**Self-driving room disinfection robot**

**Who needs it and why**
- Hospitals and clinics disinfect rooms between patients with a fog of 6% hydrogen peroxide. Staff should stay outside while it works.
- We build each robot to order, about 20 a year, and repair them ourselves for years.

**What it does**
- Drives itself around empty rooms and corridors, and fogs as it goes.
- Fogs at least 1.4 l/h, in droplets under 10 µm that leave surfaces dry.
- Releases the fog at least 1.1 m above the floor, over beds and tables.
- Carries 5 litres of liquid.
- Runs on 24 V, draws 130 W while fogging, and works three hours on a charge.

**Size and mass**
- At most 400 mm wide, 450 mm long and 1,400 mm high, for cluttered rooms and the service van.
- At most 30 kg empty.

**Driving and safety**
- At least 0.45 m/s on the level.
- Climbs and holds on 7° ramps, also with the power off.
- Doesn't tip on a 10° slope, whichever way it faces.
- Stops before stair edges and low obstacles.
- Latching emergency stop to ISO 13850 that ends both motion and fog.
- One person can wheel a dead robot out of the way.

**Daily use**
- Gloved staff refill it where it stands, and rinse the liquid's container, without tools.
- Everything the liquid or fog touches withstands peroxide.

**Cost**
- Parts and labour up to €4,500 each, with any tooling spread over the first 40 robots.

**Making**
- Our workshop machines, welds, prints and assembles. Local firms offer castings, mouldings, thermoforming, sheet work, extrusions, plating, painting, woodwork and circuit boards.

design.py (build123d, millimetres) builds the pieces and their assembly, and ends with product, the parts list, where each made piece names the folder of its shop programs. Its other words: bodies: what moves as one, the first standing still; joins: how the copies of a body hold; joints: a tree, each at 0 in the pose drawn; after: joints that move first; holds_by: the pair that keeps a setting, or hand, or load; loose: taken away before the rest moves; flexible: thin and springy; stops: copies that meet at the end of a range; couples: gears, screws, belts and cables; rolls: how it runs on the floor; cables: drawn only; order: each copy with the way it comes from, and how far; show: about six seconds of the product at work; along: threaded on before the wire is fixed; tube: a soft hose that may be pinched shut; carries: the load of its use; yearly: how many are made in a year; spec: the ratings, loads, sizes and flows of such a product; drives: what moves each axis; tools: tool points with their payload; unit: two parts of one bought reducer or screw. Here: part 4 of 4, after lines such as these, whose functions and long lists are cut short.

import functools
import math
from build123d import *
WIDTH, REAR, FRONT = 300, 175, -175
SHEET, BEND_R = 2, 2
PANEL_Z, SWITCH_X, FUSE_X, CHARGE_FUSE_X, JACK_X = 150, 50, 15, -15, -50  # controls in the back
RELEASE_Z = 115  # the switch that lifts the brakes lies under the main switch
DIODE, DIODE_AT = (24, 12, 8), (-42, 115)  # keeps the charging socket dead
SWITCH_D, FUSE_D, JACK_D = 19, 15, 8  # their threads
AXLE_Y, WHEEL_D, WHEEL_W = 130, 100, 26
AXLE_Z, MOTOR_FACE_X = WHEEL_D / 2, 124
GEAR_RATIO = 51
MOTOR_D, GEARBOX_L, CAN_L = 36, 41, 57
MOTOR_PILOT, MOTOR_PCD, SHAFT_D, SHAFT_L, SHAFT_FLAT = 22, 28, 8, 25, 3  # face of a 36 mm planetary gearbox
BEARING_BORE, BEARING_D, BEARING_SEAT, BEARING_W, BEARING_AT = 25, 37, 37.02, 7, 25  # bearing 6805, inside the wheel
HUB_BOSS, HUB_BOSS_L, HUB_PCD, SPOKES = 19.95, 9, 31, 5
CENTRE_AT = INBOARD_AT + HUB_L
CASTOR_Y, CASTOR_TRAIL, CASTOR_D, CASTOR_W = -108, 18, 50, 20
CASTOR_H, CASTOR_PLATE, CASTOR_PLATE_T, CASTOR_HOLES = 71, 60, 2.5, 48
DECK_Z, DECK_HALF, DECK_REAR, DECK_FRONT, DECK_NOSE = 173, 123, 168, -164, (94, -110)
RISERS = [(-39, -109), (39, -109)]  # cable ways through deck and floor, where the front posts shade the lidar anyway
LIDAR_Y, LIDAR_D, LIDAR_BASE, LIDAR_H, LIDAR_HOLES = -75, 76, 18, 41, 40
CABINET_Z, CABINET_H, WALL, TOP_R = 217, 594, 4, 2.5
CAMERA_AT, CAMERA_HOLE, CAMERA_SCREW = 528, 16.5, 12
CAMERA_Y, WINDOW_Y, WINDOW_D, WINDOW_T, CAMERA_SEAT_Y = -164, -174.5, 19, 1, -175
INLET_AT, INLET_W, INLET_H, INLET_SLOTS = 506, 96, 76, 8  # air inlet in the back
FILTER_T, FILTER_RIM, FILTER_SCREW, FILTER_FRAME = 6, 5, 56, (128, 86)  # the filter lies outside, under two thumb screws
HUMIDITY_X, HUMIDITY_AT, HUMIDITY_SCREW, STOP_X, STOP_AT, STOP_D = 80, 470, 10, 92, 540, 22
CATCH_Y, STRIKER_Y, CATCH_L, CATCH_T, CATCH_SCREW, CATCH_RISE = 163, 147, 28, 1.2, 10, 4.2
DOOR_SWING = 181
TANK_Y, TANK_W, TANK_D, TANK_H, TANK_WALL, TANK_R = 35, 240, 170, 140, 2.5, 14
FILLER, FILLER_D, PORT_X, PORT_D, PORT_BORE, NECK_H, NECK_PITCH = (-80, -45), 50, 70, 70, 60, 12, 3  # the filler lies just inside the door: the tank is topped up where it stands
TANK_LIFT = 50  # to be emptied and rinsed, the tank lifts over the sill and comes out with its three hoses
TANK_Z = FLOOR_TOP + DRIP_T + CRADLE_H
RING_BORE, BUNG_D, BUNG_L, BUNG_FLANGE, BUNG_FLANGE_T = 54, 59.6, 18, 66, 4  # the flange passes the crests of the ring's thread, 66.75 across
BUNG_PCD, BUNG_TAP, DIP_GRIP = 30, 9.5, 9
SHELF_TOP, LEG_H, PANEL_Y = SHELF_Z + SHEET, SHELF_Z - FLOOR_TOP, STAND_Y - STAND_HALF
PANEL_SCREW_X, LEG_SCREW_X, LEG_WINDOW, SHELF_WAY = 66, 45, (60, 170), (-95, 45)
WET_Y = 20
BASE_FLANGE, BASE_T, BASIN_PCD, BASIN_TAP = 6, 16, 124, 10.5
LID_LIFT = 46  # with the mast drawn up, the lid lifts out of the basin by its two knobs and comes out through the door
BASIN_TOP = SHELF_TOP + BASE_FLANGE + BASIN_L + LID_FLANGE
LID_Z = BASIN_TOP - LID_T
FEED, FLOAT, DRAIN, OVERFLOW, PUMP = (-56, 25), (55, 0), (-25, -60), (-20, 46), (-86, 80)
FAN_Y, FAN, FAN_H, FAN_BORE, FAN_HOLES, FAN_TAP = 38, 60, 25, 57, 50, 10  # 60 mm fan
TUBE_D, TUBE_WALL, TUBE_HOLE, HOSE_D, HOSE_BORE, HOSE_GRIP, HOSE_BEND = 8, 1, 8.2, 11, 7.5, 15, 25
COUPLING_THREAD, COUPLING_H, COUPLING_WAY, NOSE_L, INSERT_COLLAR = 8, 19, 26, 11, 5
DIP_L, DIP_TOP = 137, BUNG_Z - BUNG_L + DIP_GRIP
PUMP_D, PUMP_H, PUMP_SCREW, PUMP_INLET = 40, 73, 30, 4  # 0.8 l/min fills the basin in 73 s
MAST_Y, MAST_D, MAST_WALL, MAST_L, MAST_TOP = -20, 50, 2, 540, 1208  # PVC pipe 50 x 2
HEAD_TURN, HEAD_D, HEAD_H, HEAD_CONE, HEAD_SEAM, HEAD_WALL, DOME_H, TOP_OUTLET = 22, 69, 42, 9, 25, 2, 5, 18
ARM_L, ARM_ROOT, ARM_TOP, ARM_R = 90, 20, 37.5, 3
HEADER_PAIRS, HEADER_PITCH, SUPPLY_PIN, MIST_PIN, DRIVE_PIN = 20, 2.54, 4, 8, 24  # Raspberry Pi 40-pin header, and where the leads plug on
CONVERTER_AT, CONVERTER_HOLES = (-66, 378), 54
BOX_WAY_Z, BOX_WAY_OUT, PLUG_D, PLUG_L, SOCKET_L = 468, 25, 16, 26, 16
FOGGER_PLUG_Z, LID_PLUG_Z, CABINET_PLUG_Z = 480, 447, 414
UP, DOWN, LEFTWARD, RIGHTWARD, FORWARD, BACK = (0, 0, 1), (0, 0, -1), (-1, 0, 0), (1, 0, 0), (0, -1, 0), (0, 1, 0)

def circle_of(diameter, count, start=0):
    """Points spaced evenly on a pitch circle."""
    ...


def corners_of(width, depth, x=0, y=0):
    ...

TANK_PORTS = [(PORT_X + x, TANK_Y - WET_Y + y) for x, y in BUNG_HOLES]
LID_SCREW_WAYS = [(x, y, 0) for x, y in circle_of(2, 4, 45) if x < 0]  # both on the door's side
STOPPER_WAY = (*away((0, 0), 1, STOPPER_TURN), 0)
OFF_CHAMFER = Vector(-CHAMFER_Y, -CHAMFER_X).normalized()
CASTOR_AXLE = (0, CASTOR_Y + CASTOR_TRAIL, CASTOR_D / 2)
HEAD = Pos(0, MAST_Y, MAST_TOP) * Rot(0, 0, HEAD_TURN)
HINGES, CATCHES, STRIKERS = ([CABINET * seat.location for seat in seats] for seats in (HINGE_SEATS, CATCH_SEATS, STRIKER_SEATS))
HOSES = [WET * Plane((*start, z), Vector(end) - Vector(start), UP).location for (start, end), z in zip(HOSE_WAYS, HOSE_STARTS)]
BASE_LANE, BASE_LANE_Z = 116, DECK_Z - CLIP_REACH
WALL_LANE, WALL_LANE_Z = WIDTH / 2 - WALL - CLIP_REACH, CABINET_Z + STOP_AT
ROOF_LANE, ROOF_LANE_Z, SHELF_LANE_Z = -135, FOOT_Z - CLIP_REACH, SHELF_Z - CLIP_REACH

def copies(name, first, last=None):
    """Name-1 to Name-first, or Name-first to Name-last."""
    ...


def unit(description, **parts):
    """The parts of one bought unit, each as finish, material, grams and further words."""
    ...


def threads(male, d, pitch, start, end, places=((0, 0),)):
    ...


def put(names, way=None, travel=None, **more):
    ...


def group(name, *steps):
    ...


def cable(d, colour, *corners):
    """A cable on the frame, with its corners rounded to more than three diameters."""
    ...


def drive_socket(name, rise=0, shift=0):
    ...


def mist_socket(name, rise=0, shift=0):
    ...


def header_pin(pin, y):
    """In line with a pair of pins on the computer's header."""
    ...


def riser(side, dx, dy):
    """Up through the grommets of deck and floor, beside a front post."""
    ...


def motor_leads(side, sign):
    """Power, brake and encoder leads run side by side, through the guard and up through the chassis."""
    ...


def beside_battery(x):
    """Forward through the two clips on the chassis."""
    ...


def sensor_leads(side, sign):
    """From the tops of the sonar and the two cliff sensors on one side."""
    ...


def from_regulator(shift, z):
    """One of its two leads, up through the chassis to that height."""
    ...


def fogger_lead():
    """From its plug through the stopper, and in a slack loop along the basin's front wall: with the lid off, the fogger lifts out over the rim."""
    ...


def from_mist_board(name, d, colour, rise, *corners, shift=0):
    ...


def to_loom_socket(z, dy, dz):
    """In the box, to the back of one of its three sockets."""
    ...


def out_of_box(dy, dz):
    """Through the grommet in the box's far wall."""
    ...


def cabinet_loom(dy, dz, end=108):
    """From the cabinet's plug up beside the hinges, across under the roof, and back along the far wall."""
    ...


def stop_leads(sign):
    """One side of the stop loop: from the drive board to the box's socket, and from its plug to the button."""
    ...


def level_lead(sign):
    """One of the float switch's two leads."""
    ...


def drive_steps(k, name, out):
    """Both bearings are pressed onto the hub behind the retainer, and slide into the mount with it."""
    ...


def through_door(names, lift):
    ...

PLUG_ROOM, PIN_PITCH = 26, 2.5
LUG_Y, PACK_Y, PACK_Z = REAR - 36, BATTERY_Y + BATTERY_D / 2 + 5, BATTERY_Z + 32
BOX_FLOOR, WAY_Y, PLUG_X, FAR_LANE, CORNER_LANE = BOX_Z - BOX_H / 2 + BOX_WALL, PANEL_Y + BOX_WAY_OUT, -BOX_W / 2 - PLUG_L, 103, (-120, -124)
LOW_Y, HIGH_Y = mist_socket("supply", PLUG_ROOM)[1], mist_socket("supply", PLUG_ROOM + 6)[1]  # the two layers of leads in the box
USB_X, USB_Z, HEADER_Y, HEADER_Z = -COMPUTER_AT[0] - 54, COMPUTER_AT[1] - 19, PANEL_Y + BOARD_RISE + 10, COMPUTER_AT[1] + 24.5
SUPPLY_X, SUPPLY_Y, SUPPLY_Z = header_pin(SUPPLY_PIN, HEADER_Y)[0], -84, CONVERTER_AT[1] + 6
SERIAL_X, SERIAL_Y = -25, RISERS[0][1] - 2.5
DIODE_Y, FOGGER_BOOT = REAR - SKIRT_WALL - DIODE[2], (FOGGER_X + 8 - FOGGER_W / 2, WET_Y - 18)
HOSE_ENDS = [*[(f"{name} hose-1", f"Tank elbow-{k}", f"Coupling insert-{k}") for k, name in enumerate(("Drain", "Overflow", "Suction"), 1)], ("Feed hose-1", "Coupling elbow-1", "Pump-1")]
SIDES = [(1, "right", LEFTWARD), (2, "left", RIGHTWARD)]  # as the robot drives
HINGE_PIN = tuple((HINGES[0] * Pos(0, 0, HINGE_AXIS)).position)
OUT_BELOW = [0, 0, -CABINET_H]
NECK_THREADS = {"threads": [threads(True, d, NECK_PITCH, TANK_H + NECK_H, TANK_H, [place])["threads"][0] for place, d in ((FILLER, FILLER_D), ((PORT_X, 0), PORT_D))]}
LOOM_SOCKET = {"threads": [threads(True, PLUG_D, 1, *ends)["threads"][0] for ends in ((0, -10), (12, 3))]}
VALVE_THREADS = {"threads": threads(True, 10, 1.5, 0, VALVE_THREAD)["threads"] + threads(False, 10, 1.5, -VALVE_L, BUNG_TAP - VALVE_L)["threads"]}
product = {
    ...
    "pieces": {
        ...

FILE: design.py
        "V-ring": {"bought": "V-ring VA-50, axial lip seal", "finish": "black rubber", "material": "rubber FKM", "grams": 7},
        **unit("slide-in nut M4 for slot 6", Slot_nut=("zinc steel", "mild steel S235", 2, threads(False, 4, 0.7, 5, 9.4))),
        **unit("self-adhesive foam strip 4 x 3, 500 long", Door_seal=("dark grey foam", "foam", 1)),
        **unit("self-adhesive foam pad 20 x 12 x 3", Buffer=("dark grey foam", "foam", 0.1)),
        **unit("self-adhesive cable clip 8 mm", Cable_clip=("white plastic", "PA6", 1)),
        **unit("DIN 471 retaining ring 25 x 1.2", Circlip=("blackened steel", "spring steel", 2, {"flexible": True})),
        **unit("rubber grommet, 18 hole, 2 mm panel", Grommet=("black rubber", "rubber EPDM", 2)),
        **unit("membrane grommet, 18 hole, 3 mm panel, drawn pierced", Box_grommet=("black rubber", "rubber EPDM", 2)),
        **unit("rubber grommet, 18 hole, 6 mm panel", Chassis_grommet=("black rubber", "rubber EPDM", 2)),
        **unit("planetary gearbox 36 mm 51:1 with DC motor 24 V 30 W 5100 rpm, spring-applied brake 0.04 N m 24 V 3 W and magnetic encoder",
               Gearbox=("blackened steel", "steel C45", 170, threads(False, 3, 0.5, 0, -7, circle_of(MOTOR_PCD, 4, 45))), Gearbox_shaft=("steel", "steel C45", 110),
               Motor_stator=("zinc steel", "steel DC01", 160), Motor_rotor=("copper", "steel C45", 100), Motor_brake=("blackened steel", "steel C45", 70),
               Encoder=("black plastic", "ABS", 10)),
        **unit("solid rubber tyre 100 x 26, bore 90", Tyre=("black rubber", "rubber NR", 45)),
        **unit("swivel plate castor 50 mm with ball race and polyurethane tread, 40 kg", Castor_plate=("blackened steel", "mild steel S235", 95), Castor_fork=("blackened steel", "mild steel S235", 85),
               Castor_wheel=("light grey plastic", "PA6", 14), Castor_tyre=("black rubber", "TPU", 24)),
        **unit("lithium-ion battery pack 24 V 17.5 Ah, 7 cells in series, with common-port protection board and thermistor", Battery=("blue plastic", "ABS", 2800)),
        **unit("360 degree lidar scanner 5 V 2.5 W with brushless motor", Lidar_base=("black plastic", "ABS", 110, threads(False, 3, 0.5, 0, 6, corners_of(LIDAR_HOLES, LIDAR_HOLES))),
               Lidar_head=("black plastic", "ABS", 80)),
        **unit("rotary main switch 24 V 20 A, 19 mm", Main_switch=("black plastic", "PA6", 25, threads(True, SWITCH_D, 1, 0, -12))),
        **unit("rotary switch 24 V 6 A, 19 mm, off and on", Release_switch=("yellow plastic", "PA6", 25, threads(True, SWITCH_D, 1, 0, -12))),
        **unit("panel nut M19 x 1", Switch_nut=("nickel", "brass C360", 3, threads(False, SWITCH_D, 1, 0, 3))),
        **unit("panel fuse holder with fuse 20 A, 6.3 x 32", Fuse_holder=("black plastic", "PA6", 14, threads(True, FUSE_D, 1, 0, -12))),
        **unit("panel fuse holder with fuse 5 A, 6.3 x 32", Charging_fuse_holder=("black plastic", "PA6", 14, threads(True, FUSE_D, 1, 0, -12))),
        **unit("ideal-diode module 40 V 10 A, potted", Charging_diode=("black plastic", "ABS", 5)),
        **unit("rubber dust cap for a 5.5 x 2.1 socket", Socket_cap=("black rubber", "rubber EPDM", 1)),
        **unit("ultrasonic distance sensor 3.3 V, 30 to 3000 mm, sealed, in a 20 degree case", Sonar=("black plastic", "ABS", 12)),
        **unit("infrared distance sensor 3.3 V, 40 to 300 mm, in a 30 degree case", Cliff_sensor=("black plastic", "ABS", 6)),
        **unit("round panel socket M16, 2 poles, 10 A, IP67, keyed", Fogger_socket=("black plastic", "PA6", 8, LOOM_SOCKET)),
        **unit("round cable plug M16, 2 poles, 10 A, IP67, keyed", Fogger_plug=("black plastic", "PA6", 12, threads(False, PLUG_D, 1, 3, 13))),
        **unit("round panel socket M16, 4 poles, 5 A, IP67, keyed", Lid_socket=("black plastic", "PA6", 8, LOOM_SOCKET)),
        **unit("round cable plug M16, 4 poles, 5 A, IP67, keyed", Lid_plug=("black plastic", "PA6", 12, threads(False, PLUG_D, 1, 3, 13))),
        **unit("round panel socket M16, 12 poles, 2 A, IP67, keyed", Cabinet_socket=("black plastic", "PA6", 8, LOOM_SOCKET)),
        **unit("round cable plug M16, 12 poles, 2 A, IP67, keyed", Cabinet_plug=("black plastic", "PA6", 12, threads(False, PLUG_D, 1, 3, 13))),
        **unit("panel nut M16 x 1", Loom_nut=("black plastic", "PA6", 1, threads(False, PLUG_D, 1, 0, 3))),
        **unit("panel nut M15 x 1", Fuse_holder_nut=("black plastic", "PA6", 1, threads(False, FUSE_D, 1, 0, 3))),
        **unit("emergency stop switch 22 mm, latching, normally closed, 24 V 3 A", Stop_button=("red plastic", "PA6", 45, threads(True, STOP_D, 1, 0, -12))),
        **unit("panel nut M22 x 1", Stop_button_nut=("black plastic", "PA6", 2, threads(False, STOP_D, 1, 0, 4))),
        **unit("single-board computer 5 V 6 W with radio and heat sink", Computer=("green plastic", "FR4", 65)),
        **unit("DC converter 24 V to 5 V 5 A, potted", Converter=("aluminium", "aluminium A380", 60)),
        **unit("DC converter 18-36 V to regulated 24 V 6 A, buck-boost, with soft start, potted, IP67", Regulator=("black anodised aluminium", "aluminium A380", 280)),
        **unit("USB camera module 5 V 1 W, 32 x 32", Camera=("black plastic", "FR4", 14)),
        **unit("humidity and temperature sensor module 5 V", Humidity_sensor=("white plastic", "ABS", 4)),
        **unit("HDPE tank 5 litres with handle, two necks and vented screw cap", Tank=("white plastic", "HDPE", 460, NECK_THREADS), Tank_cap=("blue plastic", "HDPE", 12, threads(False, FILLER_D, NECK_PITCH, 2 - NECK_H, 0))),
        **unit("open screw cap 70 x 3", Port_ring=("blue plastic", "HDPE", 15, threads(False, PORT_D, NECK_PITCH, 2 - NECK_H - BUNG_FLANGE_T, 0))),
        **unit("quick coupling body with shut-off and thumb latch, polypropylene, M10", Coupling_body=("white plastic", "PP", 5, threads(True, 10, 1.5, 0, -COUPLING_THREAD))),
        **unit("quick coupling elbow with shut-off and FKM seal, polypropylene, 8 mm barb", Coupling_elbow=("white plastic", "PP", 4)),
        **unit("quick coupling insert with shut-off and FKM seal, polypropylene, straight 8 mm barb", Coupling_insert=("white plastic", "PP", 3)),
        **unit("swivel elbow, polypropylene, M10 to 8 mm barb", Tank_elbow=("white plastic", "PP", 4, threads(True, 10, 1.5, 0, -COUPLING_THREAD))),
        **unit("ultrasonic fogger 24 V 90 W, four 20 mm discs at 1.7 MHz, 1.6 l/h, submersible, with dry-run cut-out", Fogger=("stainless steel", "stainless steel 316", 520)),
        **unit("float switch, polypropylene, M10", Float_switch=("white plastic", "PP", 14, threads(True, 10, 1.5, 0, -BASE_T))),
        **unit("solenoid valve 24 V 3 W, normally open, M10 male to female", Drain_valve=("black plastic", "PP", 55, VALVE_THREADS)),
        **unit("oscillating piston pump 24 V 18 W with its driver, 48 l/h, self-priming, M10 inlet, 8 mm barb",
               Pump=("black plastic", "PP", 290, threads(False, 10, 1.5, -PUMP_INLET, BUNG_TAP - PUMP_INLET))),
        **unit("fan 60 x 25 with brushless motor, 24 V 4 W, IP68", Fan_frame=("black plastic", "PBT-GF30", 50), Fan_impeller=("black plastic", "PBT-GF30", 25)),
        **unit("silicone hose 7.5 x 11, 140 long", Drain_hose=("white silicone", "silicone", 8, {"tube": HOSE_D})),
        **unit("silicone hose 7.5 x 11, 129 long", Overflow_hose=("white silicone", "silicone", 8, {"tube": HOSE_D})),
        **unit("silicone hose 7.5 x 11, 215 long", Suction_hose=("white silicone", "silicone", 13, {"tube": HOSE_D})),
        **unit("silicone hose 7.5 x 11, 160 long", Feed_hose=("white silicone", "silicone", 10, {"tube": HOSE_D})),
        **unit("ear hose clip 11 mm", Hose_clip=("stainless steel", "stainless steel 304", 1, {"flexible": True})),
        **unit("stainless butt hinge 22 x 24", Hinge_frame_leaf=("stainless steel", "stainless steel 304", 4), Hinge_door_leaf=("stainless steel", "stainless steel 304", 3)),
        **unit("stainless turn catch with friction pivot", Catch_base=("stainless steel", "stainless steel 304", 5), Catch_button=("chrome", "stainless steel 304", 4)),
        **unit("ramped striker plate for a turn catch, countersunk", Striker=("stainless steel", "stainless steel 304", 7)),
    },
    "bodies": {
        "frame": ["Chassis-1"],
        **{f"{side} wheel": [f"{part}-{k}" for part in ("Gearbox shaft", "Bearing inner ring", "Inboard inner ring", "Circlip", "Hub", "Wheel centre", "Rim", "Tyre")]
           + copies("Hub set screw", 2 * k - 1, 2 * k) + copies("Rim screw", 5 * k - 4, 5 * k) + copies("Wheel screw", 5 * k - 4, 5 * k) for k, side, _ in SIDES},
        **{f"{side} rotor": [f"Motor rotor-{k}"] for k, side, _ in SIDES},
        "castor fork": ["Castor fork-1"],
        "castor wheel": ["Castor wheel-1", "Castor tyre-1"],
        "lidar head": ["Lidar head-1"],
        "impeller": ["Fan impeller-1"],
        "door": ["Lower door-1", "Upper door-1", *copies("Hinge door leaf", 2), *copies("Hinge screw", 4), *copies("Striker", 2), *copies("Striker screw", 4)],
        "lower catch": ["Catch button-1"],
        "upper catch": ["Catch button-2"],
        "socket cap": ["Socket cap-1"],
    },
    "joins": [
        *[[name, f"Motor mount-{k % 2 + 1}", "press"] for k, name in enumerate(copies("Mount dowel", 4))],
        *[[f"{a}-{k}", f"{b}-{k}", how] for k in (1, 2) for a, b, how in (("Bearing inner ring", "Hub", "press"), ("Inboard inner ring", "Hub", "press"), ("Tyre", "Rim", "glue"))],
        # standoffs and nuts are clinched; the knurled inserts are melted in, not pressed
        *[[name, host, "press"] for piece, count, host in (("Drive standoff", 6, "Chassis-1"), ("Skirt insert", 8, "Skirt-1"), ("Cabinet insert", 5, "Lower cabinet-1"),
                                                           ("Filter insert", 2, "Upper cabinet-1"), ("Box insert", 4, "Board box-1"), ("Floor nut", 6, "Cabinet floor-1"),
                                                           ("Leg nut", 2, "Board panel-1"), ("Mist standoff", 4, "Board panel-1"), ("Computer standoff", 4, "Board panel-1"),
                                                           ("Converter nut", 2, "Board panel-1"), ("Fogger pin", 2, "Basin floor-1"), ("Tie nut", 2, "Rear leg-1"),
                                                           ("V-ring", 1, "Mast-1"), ("Cable stopper", 1, "Basin wall-1"))
          for name in copies(piece, count)],
        ["Leg nut-3", "Rear leg-1", "press"], ["Leg nut-4", "Rear leg-1", "press"],
        ["Tank-1", "Drip tray-1", "rests"], ["Fogger-1", "Basin floor-1", "rests"],
        # self-adhesive
        ["Strap pad-1", "Battery strap-1", "glue"], ["Door seal-1", "Lower cabinet-1", "glue"], ["Door seal-1", "Upper cabinet-1", "glue"],
        ["Box gasket-1", "Board box-1", "glue"], ["Hood gasket-1", "Upper cabinet-1", "glue"], ["Charging diode-1", "Back panel-1", "glue"],  # both gaskets are closed-cell foam
        *[[f"Buffer-{k + 1}", host, "glue"] for k, host in enumerate(["Battery tray-1"] * 4 + ["Battery strap-1"] * 2)],
        *[[f"Cable clip-{k + 1}", host, "glue"] for k, host in enumerate(["Deck-1"] * 2 + ["Shelf-1"] * 2 + ["Upper cabinet-1"] * 4 + ["Chassis-1"] * 4)],
        # solvent cement
        ["Dip tube-1", "Bung-1", "glue"], ["Baffle-1", "Basin lid-1", "glue"], ["Basin wall-1", "Basin floor-1", "glue"], ["Overflow tube-1", "Basin floor-1", "glue"],
        # methacrylate adhesive
        ["Upper cabinet-1", "Lower cabinet-1", "glue"], ["Upper door-1", "Lower door-1", "glue"], ["Camera window-1", "Upper cabinet-1", "glue"], ["Lower head-1", "Mast-1", "glue"],
        ["Spill tube-1", "Drip tray-1", "glue"],
        # bedded in neutral silicone sealant, which also fills the gap round the mast plate; the screws draw the joints shut
        ["Mast plate-1", "Upper cabinet-1", "glue"], ["Mast foot-1", "Mast plate-1", "glue"], ["Upper head-1", "Lower head-1", "glue"], ["Board box-1", "Board panel-1", "glue"],
        *[[name, f"Coupling body-{k}", "snap"] for k, name in enumerate([*copies("Coupling insert", 3), "Coupling elbow-1"], 1)],
        *[[name, other, "clamp"] for k, (name, *ends) in enumerate(HOSE_ENDS, 1) for other in ends + copies("Hose clip", 2 * k - 1, 2 * k)],
    ],
    "joints": [
        *[{"name": f"{side} {part}", "type": "hinge", "on": "frame", "moves": f"{side} {part}", "at": [out[0] * x, AXLE_Y, AXLE_Z], "axis": [1, 0, 0]}
          for _, side, out in SIDES for part, x in (("wheel", MOTOR_FACE_X + BEARING_AT + BEARING_W / 2), ("rotor", MOTOR_FACE_X - GEARBOX_L - CAN_L / 2))],
        {"name": "castor swivel", "type": "hinge", "on": "frame", "moves": "castor fork", "at": [0, CASTOR_Y, CASTOR_H - 10], "axis": [0, 0, 1]},
        {"name": "castor wheel", "type": "hinge", "on": "castor fork", "moves": "castor wheel", "at": CASTOR_AXLE, "axis": [1, 0, 0]},
        {"name": "lidar", "type": "hinge", "on": "frame", "moves": "lidar head", "at": [0, LIDAR_Y, DECK_Z + SHEET + LIDAR_BASE + 4], "axis": [0, 0, 1]},
        {"name": "fan", "type": "hinge", "on": "frame", "moves": "impeller", "at": [0, WET_Y + FAN_Y, BASIN_TOP + 10], "axis": [0, 0, 1]},
        *[{"name": name, "type": "hinge", "on": "frame", "moves": name, "at": tuple((CATCHES[k] * Pos(0, 0, CATCH_RISE + 1)).position), "axis": [1, 0, 0],
           "holds_by": [f"Catch base-{k + 1}", f"Catch button-{k + 1}"]} for k, name in enumerate(("lower catch", "upper catch"))],
        {"name": "door", "type": "hinge", "on": "frame", "moves": "door", "at": HINGE_PIN, "axis": [0, 0, 1], "range": [0, DOOR_SWING], "after": {"lower catch": 90, "upper catch": 90}, "holds_by": "hand"},
        {"name": "socket cap", "type": "slide", "on": "frame", "moves": "socket cap", "at": [JACK_X, REAR, PANEL_Z], "axis": list(BACK), "range": [0, 20], "loose": True},  # pulled off to charge
    ],
    "stops": [{"joint": "door", "at": 0, "between": ["Upper door-1", "Door seal-1"]}],
    # The motor's pinion drives the output through the gearbox's three planet stages.
    "couples": [{"follows": f"{side} rotor", "drive": f"{side} wheel", "ratio": GEAR_RATIO, "between": [f"Motor rotor-{k}", f"Gearbox shaft-{k}"], "unit": True} for k, side, _ in SIDES],
    "rolls": {"along": [0, -1, 0], "wheels": [["right wheel", "Tyre-1"], ["left wheel", "Tyre-2"], ["castor wheel", "Castor tyre-1"]]},
    # 0.056 N m x 51 x 0.7 gives 2 N m at 100 rpm, or 0.52 m/s; the driver's current limit gives the peak.
    # Each brake holds 0.04 N m x 51 = 2 N m at its wheel; an 8 degree ramp asks 1.0 with a full tank.
    "drives": [*[{"joint": f"{side} wheel", "by": [f"Motor stator-{k}", f"Motor rotor-{k}"], "rated": 2, "peak": 4, "speed": 600, "brake": True} for k, side, _ in SIDES],
               {"joint": "lidar", "by": ["Lidar base-1", "Lidar head-1"], "rated": 0.01, "peak": 0.02, "speed": 3600, "brake": False},
               {"joint": "fan", "by": ["Fan frame-1", "Fan impeller-1"], "rated": 0.004, "peak": 0.008, "speed": 30000, "brake": False}],
    "tools": [{"on": "Tank-1", "at": [0, TANK_Y, TANK_Z + TANK_H / 2], "payload_kg": 5}],
    "carries": [{"on": ["Tank-1"], "newtons": 50}],
    # Rails
    #   Pack, 21 to 29.4 V: battery, 20 A fuse, main switch, drive board; 13 A at most. The robot ends its work at 10% of charge.
    #   Charging, 3 A: capped socket, diode, 5 A fuse, the pack's protection board. The diode keeps the socket dead.
    #   Pack behind a 2 A fuse: converter, the drive board's logic, and through the stop button the coils of the three stop relays and both brakes (0.4 A).
    #   Pack behind an 8 A fuse and a current shunt, clamped at 35 V: both H-bridges (2.9 A peak each).
    #   Pack behind an 8 A fuse and two relay contacts of 8 A in series: the regulator (5.9 A from a flat pack).
    #   24 V regulated, 6 A: regulator, mist board (4.8 A), so that the fog's dose doesn't follow the charge.
    #   5 V, 5 A: converter, computer; its USB ports feed lidar and camera. Each board makes its own logic supply.
    # Stop: each motor has a two-pole relay of 8 A a pole. With the button pressed, the main switch off or the battery flat, it takes both leads off
    #   the bridge, and the brakes fall in. The release switch lifts them from the pack, through the 5 A fuse, with the main switch on or off:
    #   the motors then run free, the robot is wheeled against some 20 N, and it won't drive until the switch is turned back.
    #   With the pack empty, a holder of 16 AA cells feeds this switch through charging socket and diode, with the 5 A fuse taken out.
    #   The power and charging returns share the pack's outer terminal, so this works with its protection board open.
    # Loads and inputs
    #   Wheel motors, brakes and encoders: the drive board's H-bridges, brake switch and counters.
    #   Sonars, cliff sensors, motor current (contact), stop loop and release switch: its inputs.
    #   Fogger, fan, pump and drain valve: the mist board's four switches. Float switch and humidity sensor: its inputs.
    #   The drain valve stays shut for a whole round, between rooms and in pauses too. At its end, or after a stop, the basin drains,
    #   so that the tank holds all the liquid when it is topped up; fog starts again after 53 s of pumping.
    #   Both boards take their commands from the computer over serial leads, and stop when these fail for 0.5 s.
    # Plugs: on each board, only sockets with one pin-out take the same plug.
    #   Drive board: battery XT30, regulator NV, converter Micro-Fit, motors VH, stop loop XA 2, release switch XA 3, brakes XH 2, sensors XH 3, encoders XH 4, computer PH 3.
    #   Mist board: supply XT30, fogger VH, fan, pump and valve XH 2, humidity sensor XH 3, float switch XA 2, computer PH 3.
    #   Computer, Raspberry Pi 4 header: 5 V on pins 2 and 4, its return on 6; mist board on UART0 (TX 8, RX 10, ground 9); drive board on UART4 (TX 24, RX 21, ground 25).
    "cables": [
        cable(3.2, "red", (FUSE_X - 5, PACK_Y, PACK_Z + 7), (FUSE_X - 5, PACK_Y, PANEL_Z), (FUSE_X - 5, LUG_Y, PANEL_Z)),  # battery to fuse
        cable(3.2, "red", (FUSE_X + 5.4, LUG_Y + 2, PANEL_Z), (SWITCH_X - 5.4, LUG_Y + 2, PANEL_Z)),  # fuse to main switch
        cable(3.2, "red", (SWITCH_X + 5, LUG_Y, PANEL_Z), (SWITCH_X + 5, PACK_Y, PANEL_Z), (BASE_LANE - 1.7, PACK_Y, BASE_LANE_Z), (BASE_LANE - 1.7, -30, BASE_LANE_Z),
              drive_socket("battery", 60, -2.5), drive_socket("battery", 0, -2.5)),  # main switch to drive board
        cable(3.2, "black", (12, PACK_Y, PACK_Z), (BASE_LANE + 1.7, PACK_Y, PACK_Z), (BASE_LANE + 1.7, 112, BASE_LANE_Z), (BASE_LANE + 1.7, -36, BASE_LANE_Z),
              drive_socket("battery", 35, 2.5), drive_socket("battery", 0, 2.5)),  # return
        cable(2.4, "red", (JACK_X - 1.5, REAR - 13, PANEL_Z), (JACK_X - 1.5, 150, PANEL_Z), (JACK_X - 1.5, 150, DIODE_AT[1]), (JACK_X - 1.5, DIODE_Y, DIODE_AT[1])),  # socket to diode
        cable(2.4, "red", (DIODE_AT[0] + 8, DIODE_Y, DIODE_AT[1]), (DIODE_AT[0] + 8, PACK_Y + 2, DIODE_AT[1] + 12), (CHARGE_FUSE_X - 5, PACK_Y + 2, PANEL_Z),
              (CHARGE_FUSE_X - 5, LUG_Y, PANEL_Z)),  # diode to charging fuse
        cable(2.4, "red", (CHARGE_FUSE_X + 5, LUG_Y, PANEL_Z), (CHARGE_FUSE_X + 5, PACK_Y, PANEL_Z), (CHARGE_FUSE_X + 5, PACK_Y, PACK_Z + 7)),  # charging fuse to battery
        cable(2.4, "black", (JACK_X + 1.5, REAR - 13, PANEL_Z), (JACK_X + 1.5, PACK_Y, PANEL_Z), (JACK_X + 1.5, PACK_Y, PACK_Z), (-12, PACK_Y, PACK_Z)),  # charging return
        cable(2.4, "red", (CHARGE_FUSE_X - 5, LUG_Y + 3, PANEL_Z - 2.4), (CHARGE_FUSE_X - 5, LUG_Y + 3, RELEASE_Z), (SWITCH_X - 5.4, LUG_Y + 3, RELEASE_Z)),  # charging fuse to release switch
        cable(2.4, "blue", (SWITCH_X + 5, LUG_Y, RELEASE_Z), (SWITCH_X + 5, LUG_Y - 9, RELEASE_Z - 2), (BASE_LANE + 6, LUG_Y - 6, RELEASE_Z - 5), *beside_battery(BASE_LANE + 1.5),
              (90, -52, 132), drive_socket("release", 37), drive_socket("release")),  # release switch to drive board
        *motor_leads("right", -1), *motor_leads("left", 1), *sensor_leads("right", -1), *sensor_leads("left", 1),
        cable(5.5, "black", *from_regulator(-3, 142), drive_socket("mist", 40), drive_socket("mist")),  # to and from the regulator, two cores of 1.5 mm2 each
        cable(5.5, "black", *from_regulator(3, 152), (RISERS[1][0] + 10, -80, 150), *riser(1, 0, 2.5), (RISERS[1][0], RISERS[1][1] + 2.5, BOX_FLOOR + 12), (RISERS[1][0], LOW_Y, BOX_FLOOR + 40),
              mist_socket("supply", PLUG_ROOM), mist_socket("supply")),
        cable(4, "black", drive_socket("converter"), drive_socket("converter", 22), *riser(1, 0, -3), (RISERS[1][0], RISERS[1][1] - 3, BOX_FLOOR + 8),
              (-CONVERTER_AT[0] - 12, PANEL_Y + 9, CONVERTER_AT[1] - 33), (-CONVERTER_AT[0] - 12, PANEL_Y + 9, CONVERTER_AT[1] - 22)),
        *stop_leads(-1), *stop_leads(1),
        cable(3.5, "black", drive_socket("computer"), drive_socket("computer", 22), *riser(0, -2, -2.5), (RISERS[0][0] - 2, SERIAL_Y, BOX_FLOOR + 10), (SERIAL_X, SERIAL_Y, BOX_FLOOR + 25),
              (SERIAL_X, HIGH_Y, BOX_FLOOR + 40), header_pin(DRIVE_PIN, HIGH_Y), header_pin(DRIVE_PIN, HEADER_Y)),  # serial
        cable(3.5, "black", (-LIDAR_D / 2, LIDAR_Y, DECK_Z + 11), (-57, LIDAR_Y, DECK_Z + 11), (RISERS[0][0] - 2, RISERS[0][1] + 2.5, DECK_Z + 11), (RISERS[0][0] - 2, RISERS[0][1] + 2.5, BOX_FLOOR + 10),
              (USB_X - 22, -103, USB_Z - 20), (USB_X - 22, -103, USB_Z), (USB_X, -103, USB_Z)),  # lidar
        cable(3.5, "black", (USB_X, -106, USB_Z + 18), (USB_X - 14, -106, USB_Z + 18), *to_loom_socket(CABINET_PLUG_Z, -3.5, -2)),  # camera
        cable(3.5, "black", *cabinet_loom(-1.9, 0)[:5], cabinet_loom(-1.9, 0)[4] + Vector(100, 0, 0), (0, ROOF_LANE - 8, CABINET_Z + CAMERA_AT - 10), (0, CAMERA_Y + 6.6, CABINET_Z + CAMERA_AT - 10)),
        cable(4, "red", (-CONVERTER_AT[0] - 17, -111, SUPPLY_Z), (SUPPLY_X, -111, SUPPLY_Z), (SUPPLY_X, SUPPLY_Y, SUPPLY_Z), header_pin(SUPPLY_PIN, SUPPLY_Y),
              header_pin(SUPPLY_PIN, HEADER_Y)),  # 5 V to the computer
        from_mist_board("computer", 3.5, "grey", PLUG_ROOM, header_pin(MIST_PIN, LOW_Y), header_pin(MIST_PIN, HEADER_Y)),
        from_mist_board("humidity", 3.5, "grey", PLUG_ROOM + 6, (-30, HIGH_Y, CABINET_PLUG_Z + 10), *to_loom_socket(CABINET_PLUG_Z, 0, 3)),
        cable(3.5, "grey", *cabinet_loom(1.9, 0, 98), (WALL_LANE, 120, CABINET_Z + HUMIDITY_AT), (HUMIDITY_X, 145, CABINET_Z + HUMIDITY_AT), (HUMIDITY_X, REAR - WALL - FILTER_RIM - SHEET, CABINET_Z + HUMIDITY_AT)),
        level_lead(-1), level_lead(1),
        from_mist_board("fan", 3, "black", PLUG_ROOM + 6, (-32, HIGH_Y, LID_PLUG_Z + 4), *to_loom_socket(LID_PLUG_Z, 0, 0)),
        cable(3, "black", (PLUG_X, WAY_Y, LID_PLUG_Z), (PLUG_X - 16, WAY_Y, LID_PLUG_Z), (PLUG_X - 20, WAY_Y + 15, FOGGER_PLUG_Z), (PLUG_X - 20, WAY_Y + 15, BASIN_TOP + 12), (-95, 18, BASIN_TOP + 12),
              (-22, 18, BASIN_TOP + 12), (-22, WET_Y + FAN_Y - FAN / 2, BASIN_TOP + 12)),
        from_mist_board("fogger", 5, "black", PLUG_ROOM + 6, (-32, HIGH_Y, FOGGER_PLUG_Z), *to_loom_socket(FOGGER_PLUG_Z, 0, 0)),
        fogger_lead(),

        from_mist_board("pump", 3.5, "black", PLUG_ROOM - 1, (12, LOW_Y - 1, BOX_WAY_Z + 8), (45, LOW_Y - 1, BOX_WAY_Z), *out_of_box(-2.2, -1), (FAR_LANE + 2, SHELF_WAY[1], SHELF_LANE_Z - 14),
                        (85, SHELF_WAY[1], SHELF_LANE_Z), (*SHELF_WAY, SHELF_LANE_Z), (*SHELF_WAY, SHELF_TOP + 20), (PUMP[0], 58, SHELF_TOP + 38), (PUMP[0], WET_Y + PUMP[1] - PUMP_D / 2 - 4, SHELF_TOP + 38)),
        from_mist_board("valve", 3.5, "black", PLUG_ROOM - 1, (0, LOW_Y - 1, BOX_WAY_Z + 4), (45, LOW_Y + 1, BOX_WAY_Z - 6), *out_of_box(2.2, -1), (FAR_LANE - 22, WET_Y + DRAIN[1], SHELF_TOP - 19),
                        (DRAIN[0] + 16, WET_Y + DRAIN[1], SHELF_TOP - 19)),
    ],
    "order": [
        put("Chassis-1"), put(copies("Drive standoff", 6), DOWN, 20), put(copies("Chassis grommet", 2), UP, 15), put(copies("Cable clip", 9, 12), UP, 20),
        put(copies("Sonar", 2) + copies("Cliff sensor", 4), UP, 25), put(copies("Sensor screw", 12), UP, 20),
        put(copies("Post", 4), UP, 20), put(copies("Post screw", 4), DOWN, 25), put(copies("Deck spacer", 4), UP, 170), put(copies("Spacer screw", 4), DOWN, 25),
        *[step for k, side, out in SIDES for step in drive_steps(k, side, out)],
        put(copies("Mount screw", 4), UP, 175), put(copies("Tail skid", 2), BACK, 70), put(copies("Skid screw", 4), UP, 180),
        put("Regulator-1", DOWN, 70), put(copies("Regulator screw", 2), DOWN, 75),
        put("Castor riser-1", DOWN, 30), put(["Castor plate-1", "Castor fork-1", "Castor wheel-1", "Castor tyre-1"], DOWN, 30), put(copies("Castor screw", 4), DOWN, 75),
        group("guard", put("Motor guard-1"), put("Grommet-1", BACK, 30)), put("@guard", DOWN, 60), put(copies("Guard screw", 2), DOWN, 60),
        put("Drive board-1", UP, 160), put(copies("Board screw", 6), UP, 160),
        group("battery tray", put("Battery tray-1"), put(copies("Buffer", 4), UP, 20)), put("@battery tray", UP, 165), put("Battery-1", UP, 165),
        group("battery strap", put("Battery strap-1"), put("Strap pad-1", DOWN, 85), put(copies("Buffer", 5, 6), BACK, 25)), put("@battery strap", UP, 165), put(copies("Strap screw", 2), UP, 170),
        group("back panel", put("Back panel-1"), put(["Main switch-1", "Release switch-1", "Fuse holder-1", "Charging fuse holder-1", "Charging socket-1"], BACK, 45),
              put([*copies("Switch nut", 2), *copies("Fuse holder nut", 2), "Socket nut-1", "Charging diode-1"], FORWARD, 45), put("Socket cap-1", BACK, 20)),
        put(copies("Slot nut", 2), UP, 150), put(copies("Slot nut", 3, 4), UP, 95), put("@back panel", BACK, 45), put(copies("Back screw", 4), BACK, 25),
        *[step for k, side, out in SIDES for step in (put(f"@{side} wheel", out, 40), put(copies("Wheel screw", 5 * k - 4, 5 * k), out, 25))],
        group("deck", put("Deck-1"), put(copies("Grommet", 2, 3), UP, 15), put(["Lidar base-1", "Lidar head-1"], UP, 20), put(copies("Lidar screw", 4), DOWN, 15),
              put(copies("Cable clip", 2), DOWN, 20)),
        put("@deck", UP, 85), put(copies("Spacer screw", 5, 8), UP, 90),
        group("floor", put("Cabinet floor-1"), put(copies("Floor nut", 6), DOWN, 10), put(copies("Grommet", 4, 5), UP, 15)), put("@floor", UP, 20), put(copies("Post screw", 5, 8), UP, 25),
        group("tray", put("Drip tray-1"), put("Spill tube-1", DOWN, 20)), put("@tray", UP, 200), put(copies("Tray screw", 2), UP, 60),
        group("box", put("Board box-1"), put(copies("Box insert", 4), BACK, 15), put(copies("Box grommet", 2), DOWN, 15), put("Box grommet-3", RIGHTWARD, 15),
              put(["Fogger socket-1", "Lid socket-1", "Cabinet socket-1"], LEFTWARD, 25), put(copies("Loom nut", 3), path=[[20, 0, 0], [0, 40, 0]]), put("Box gasket-1", BACK, 15)),
        group("panel", put("Board panel-1"), put(copies("Leg nut", 2), path=[[0, 0, -10], [0, 30, 0]]), put(copies("Mist standoff", 4) + copies("Computer standoff", 4) + copies("Converter nut", 2), FORWARD, 35),
              put(["Mist board-1", "Computer-1", "Converter-1"], BACK, 25), put(copies("Board screw", 7, 10) + copies("Computer screw", 4) + copies("Converter screw", 2), BACK, 35),
              put("@box", BACK, 35), put(copies("Box screw", 4), FORWARD, 35)),
        put("@panel", UP, 60), put("Box lid-1", BACK, 20), put(copies("Box lid screw", 4), BACK, 20),
        group("rear leg", put("Rear leg-1"), put(copies("Leg nut", 3, 4), path=[[0, 0, -10], [0, -30, 0]]), put(copies("Tie nut", 2), FORWARD, 30)),
        put("@rear leg", UP, 280), put(copies("Stand screw", 4), UP, 290),
        group("basin", put("Basin floor-1"), put(copies("Fogger pin", 2), UP, 20), put(["Port gasket-1", "Port gasket-4"], DOWN, 10), put(["Drain valve-1", "Coupling body-2"], DOWN, 25),
              put("Port gasket-2", UP, 20), put("Float switch-1", UP, 30), put("Overflow tube-1", UP, 90), put("Basin wall-1", UP, 90), put("Fogger-1", UP, 150),
              put("Cable stopper-1", path=[[-15 * v for v in STOPPER_WAY], [0, 0, 60]])),
        group("fog unit", put("Shelf-1"), put("Grommet-6", UP, 15), put(copies("Cable clip", 3, 4), DOWN, 20), put("Pump-1", UP, 30), put(copies("Pump screw", 2), DOWN, 30),
              put(copies("Pump nut", 2), UP, 100), put("@basin", UP, 150), put(copies("Basin screw", 4), DOWN, 65),
              put(["Port gasket-3", "Port gasket-5"], DOWN, 35), put(["Coupling body-1", "Coupling body-3"], DOWN, 45)),
        put("@fog unit", UP, 70), put(copies("Stand screw", 5, 8), UP, 170),
        group("mast foot", put("Mast foot-1"), put("Mast seal-1", UP, 55), put("Mast plate-1", DOWN, 30), put(copies("Foot screw", 4), DOWN, 35)),
        group("upper cabinet", put("Upper cabinet-1"), *[put(names, path=[[0, step, 0], OUT_BELOW]) for names, step in (
                  ("Camera window-1", 30), ("Camera-1", 30), ("Humidity sensor-1", -20), (copies("Inlet screw", 2), -25), ("Hood gasket-1", -30))],
              put(copies("Camera screw", 2), FORWARD, 30), put(copies("Camera nut", 2), path=[[0, 20, 0], OUT_BELOW]), put(copies("Filter insert", 2), BACK, 15),
              put("Stop button-1", BACK, 45), put("Stop button nut-1", path=[[0, -45, 0], OUT_BELOW]), put("@mast foot", DOWN, 400), put(copies("Plate screw", 10), DOWN, 330),
              put(copies("Cable clip", 5, 6), DOWN, 330), put(copies("Cable clip", 7, 8), path=[[-30, 0, 0], OUT_BELOW])),
        group("cabinet", put("Lower cabinet-1"), put(copies("Cabinet insert", 5), DOWN, 45), put("@upper cabinet", UP, 20), put("Door seal-1", LEFTWARD, 15)),
        put("@cabinet", UP, 545), put(copies("Cabinet screw", 5), DOWN, 255), put(copies("Tie screw", 2), BACK, 55),
        put("Air filter-1", BACK, 20), put("Filter frame-1", BACK, 20), put(copies("Filter screw", 2), BACK, 20),
        group("lid", put("Basin lid-1"), put("Lid seal-1", DOWN, 15), put("Baffle-1", DOWN, 15), put("Port gasket-6", UP, 10), put(["Coupling body-4", *copies("Lid knob", 2)], UP, 20),
              put(["Fan frame-1", "Fan impeller-1"], UP, 30), put("Fan hood-1", UP, 15), put(copies("Fan screw", 4), UP, 70)),
        through_door("@lid", LID_LIFT), *[put(f"Lid screw-{k + 1}", path=[[15 * v for v in way], [-WIDTH, 0, 0]]) for k, way in enumerate(LID_SCREW_WAYS)],
        group("feed hose", put("Coupling elbow-1"), put("Feed hose-1", (HOSES[3] * Pos(1, 0)).position - HOSES[3].position, 20)), through_door("@feed hose", 30),
        put(["Fogger plug-1", "Lid plug-1", "Cabinet plug-1"], LEFTWARD, 80), through_door("V-ring-1", 30),
        group("mast", put("Mast-1"), put("Lower head-1", UP, 25), put("Upper head-1", UP, 10), put(copies("Head screw", 4), UP, 30)), put("@mast", UP, 205),
        put("Mast set screw-1", path=[[-20, 0, 0], [0, 0, -20], [-130, 0, 0]]),
        # The tank goes into the finished cabinet as it does after rinsing: through the doorway, and down into its cradle. Its hoses are then plugged in.
        group("bung", put("Bung-1"), put("Bung seal-1", DOWN, 20), put("Dip tube-1", DOWN, 20)),
        group("tank", put(["Tank-1", "Tank cap-1"]), put("@bung", UP, 180), put("Port ring-1", UP, 45), put(copies("Port gasket", 7, 9), UP, 10), put(copies("Tank elbow", 3), UP, 20)),
        through_door("@tank", TANK_LIFT), through_door(copies("Coupling insert", 3), -NOSE_L - 2), put([name for name, *_ in HOSE_ENDS[:3]], in_place="threaded"),
        put(copies("Hose clip", 8), in_place="opened"),  # hoses and clips go onto their barbs beforehand, and the hoses bend as they are plugged in
        group("door", put("Lower door-1"), put("Upper door-1", UP, 20), put(copies("Striker", 2), LEFTWARD, 15), put(copies("Striker screw", 4), LEFTWARD, 20)), put("@door", LEFTWARD, 70),
        *[put([f"Hinge frame leaf-{k}", f"Hinge door leaf-{k}"], tuple(OFF_CHAMFER), 60) for k in (1, 2)], put(copies("Hinge screw", 8), tuple(OFF_CHAMFER), 60),
        *[put([f"Catch base-{k}", f"Catch button-{k}"], LEFTWARD, 35) for k in (1, 2)], put(copies("Catch screw", 4), LEFTWARD, 40),
        # The skirt comes last: lifted over the tyres and drawn forward, it opens battery, drive board, lidar and drives for service.
        group("skirt", put("Skirt-1"), put(copies("Skirt insert", 8), DOWN, 15)), put("@skirt", path=[[0, 0, 18], [0, -380, 0]]), put(copies("Skirt screw", 8), DOWN, 75),
    ],
    "show": [
        {"move": {"roll": 600, "lidar": 1440, "fan": 2160}, "seconds": 2.5, "steady": True},
        {"move": {"castor swivel": 180, "lidar": 1800, "fan": 2880}, "seconds": 0.5},
        {"move": {"roll": 0, "lidar": 2880, "fan": 4320}, "seconds": 2, "steady": True},
        {"move": {"lower catch": 90, "upper catch": 90}, "seconds": 0.5},
        {"move": {"door": 110}, "seconds": 1.5},
    ],
    "spec": {
        "size": [2 * (MOTOR_FACE_X + CENTRE_AT + HUB_BOSS_L), None, MAST_TOP + HEAD_H],
        "grams": 25000,
        "volts": 24, "watts": 130, "run_hours": 3,
        "flows": [
            {"of": "air", "bar": 0.001, "in": [0, REAR - WALL - 5, CABINET_Z + INLET_AT], "out": tuple((HEAD * Rot(0, 0, 45) * Pos(ARM_L - 3, 0, HEAD_SEAM)).position), "bore": 6},
            {"of": "water", "bar": 0.2, "in": [TANK_PORTS[2][0], TANK_Y, DIP_TOP - DIP_L + 3], "out": [FEED[0], WET_Y + FEED[1], LID_Z + 3], "bore": 3},
        ],
    },
}
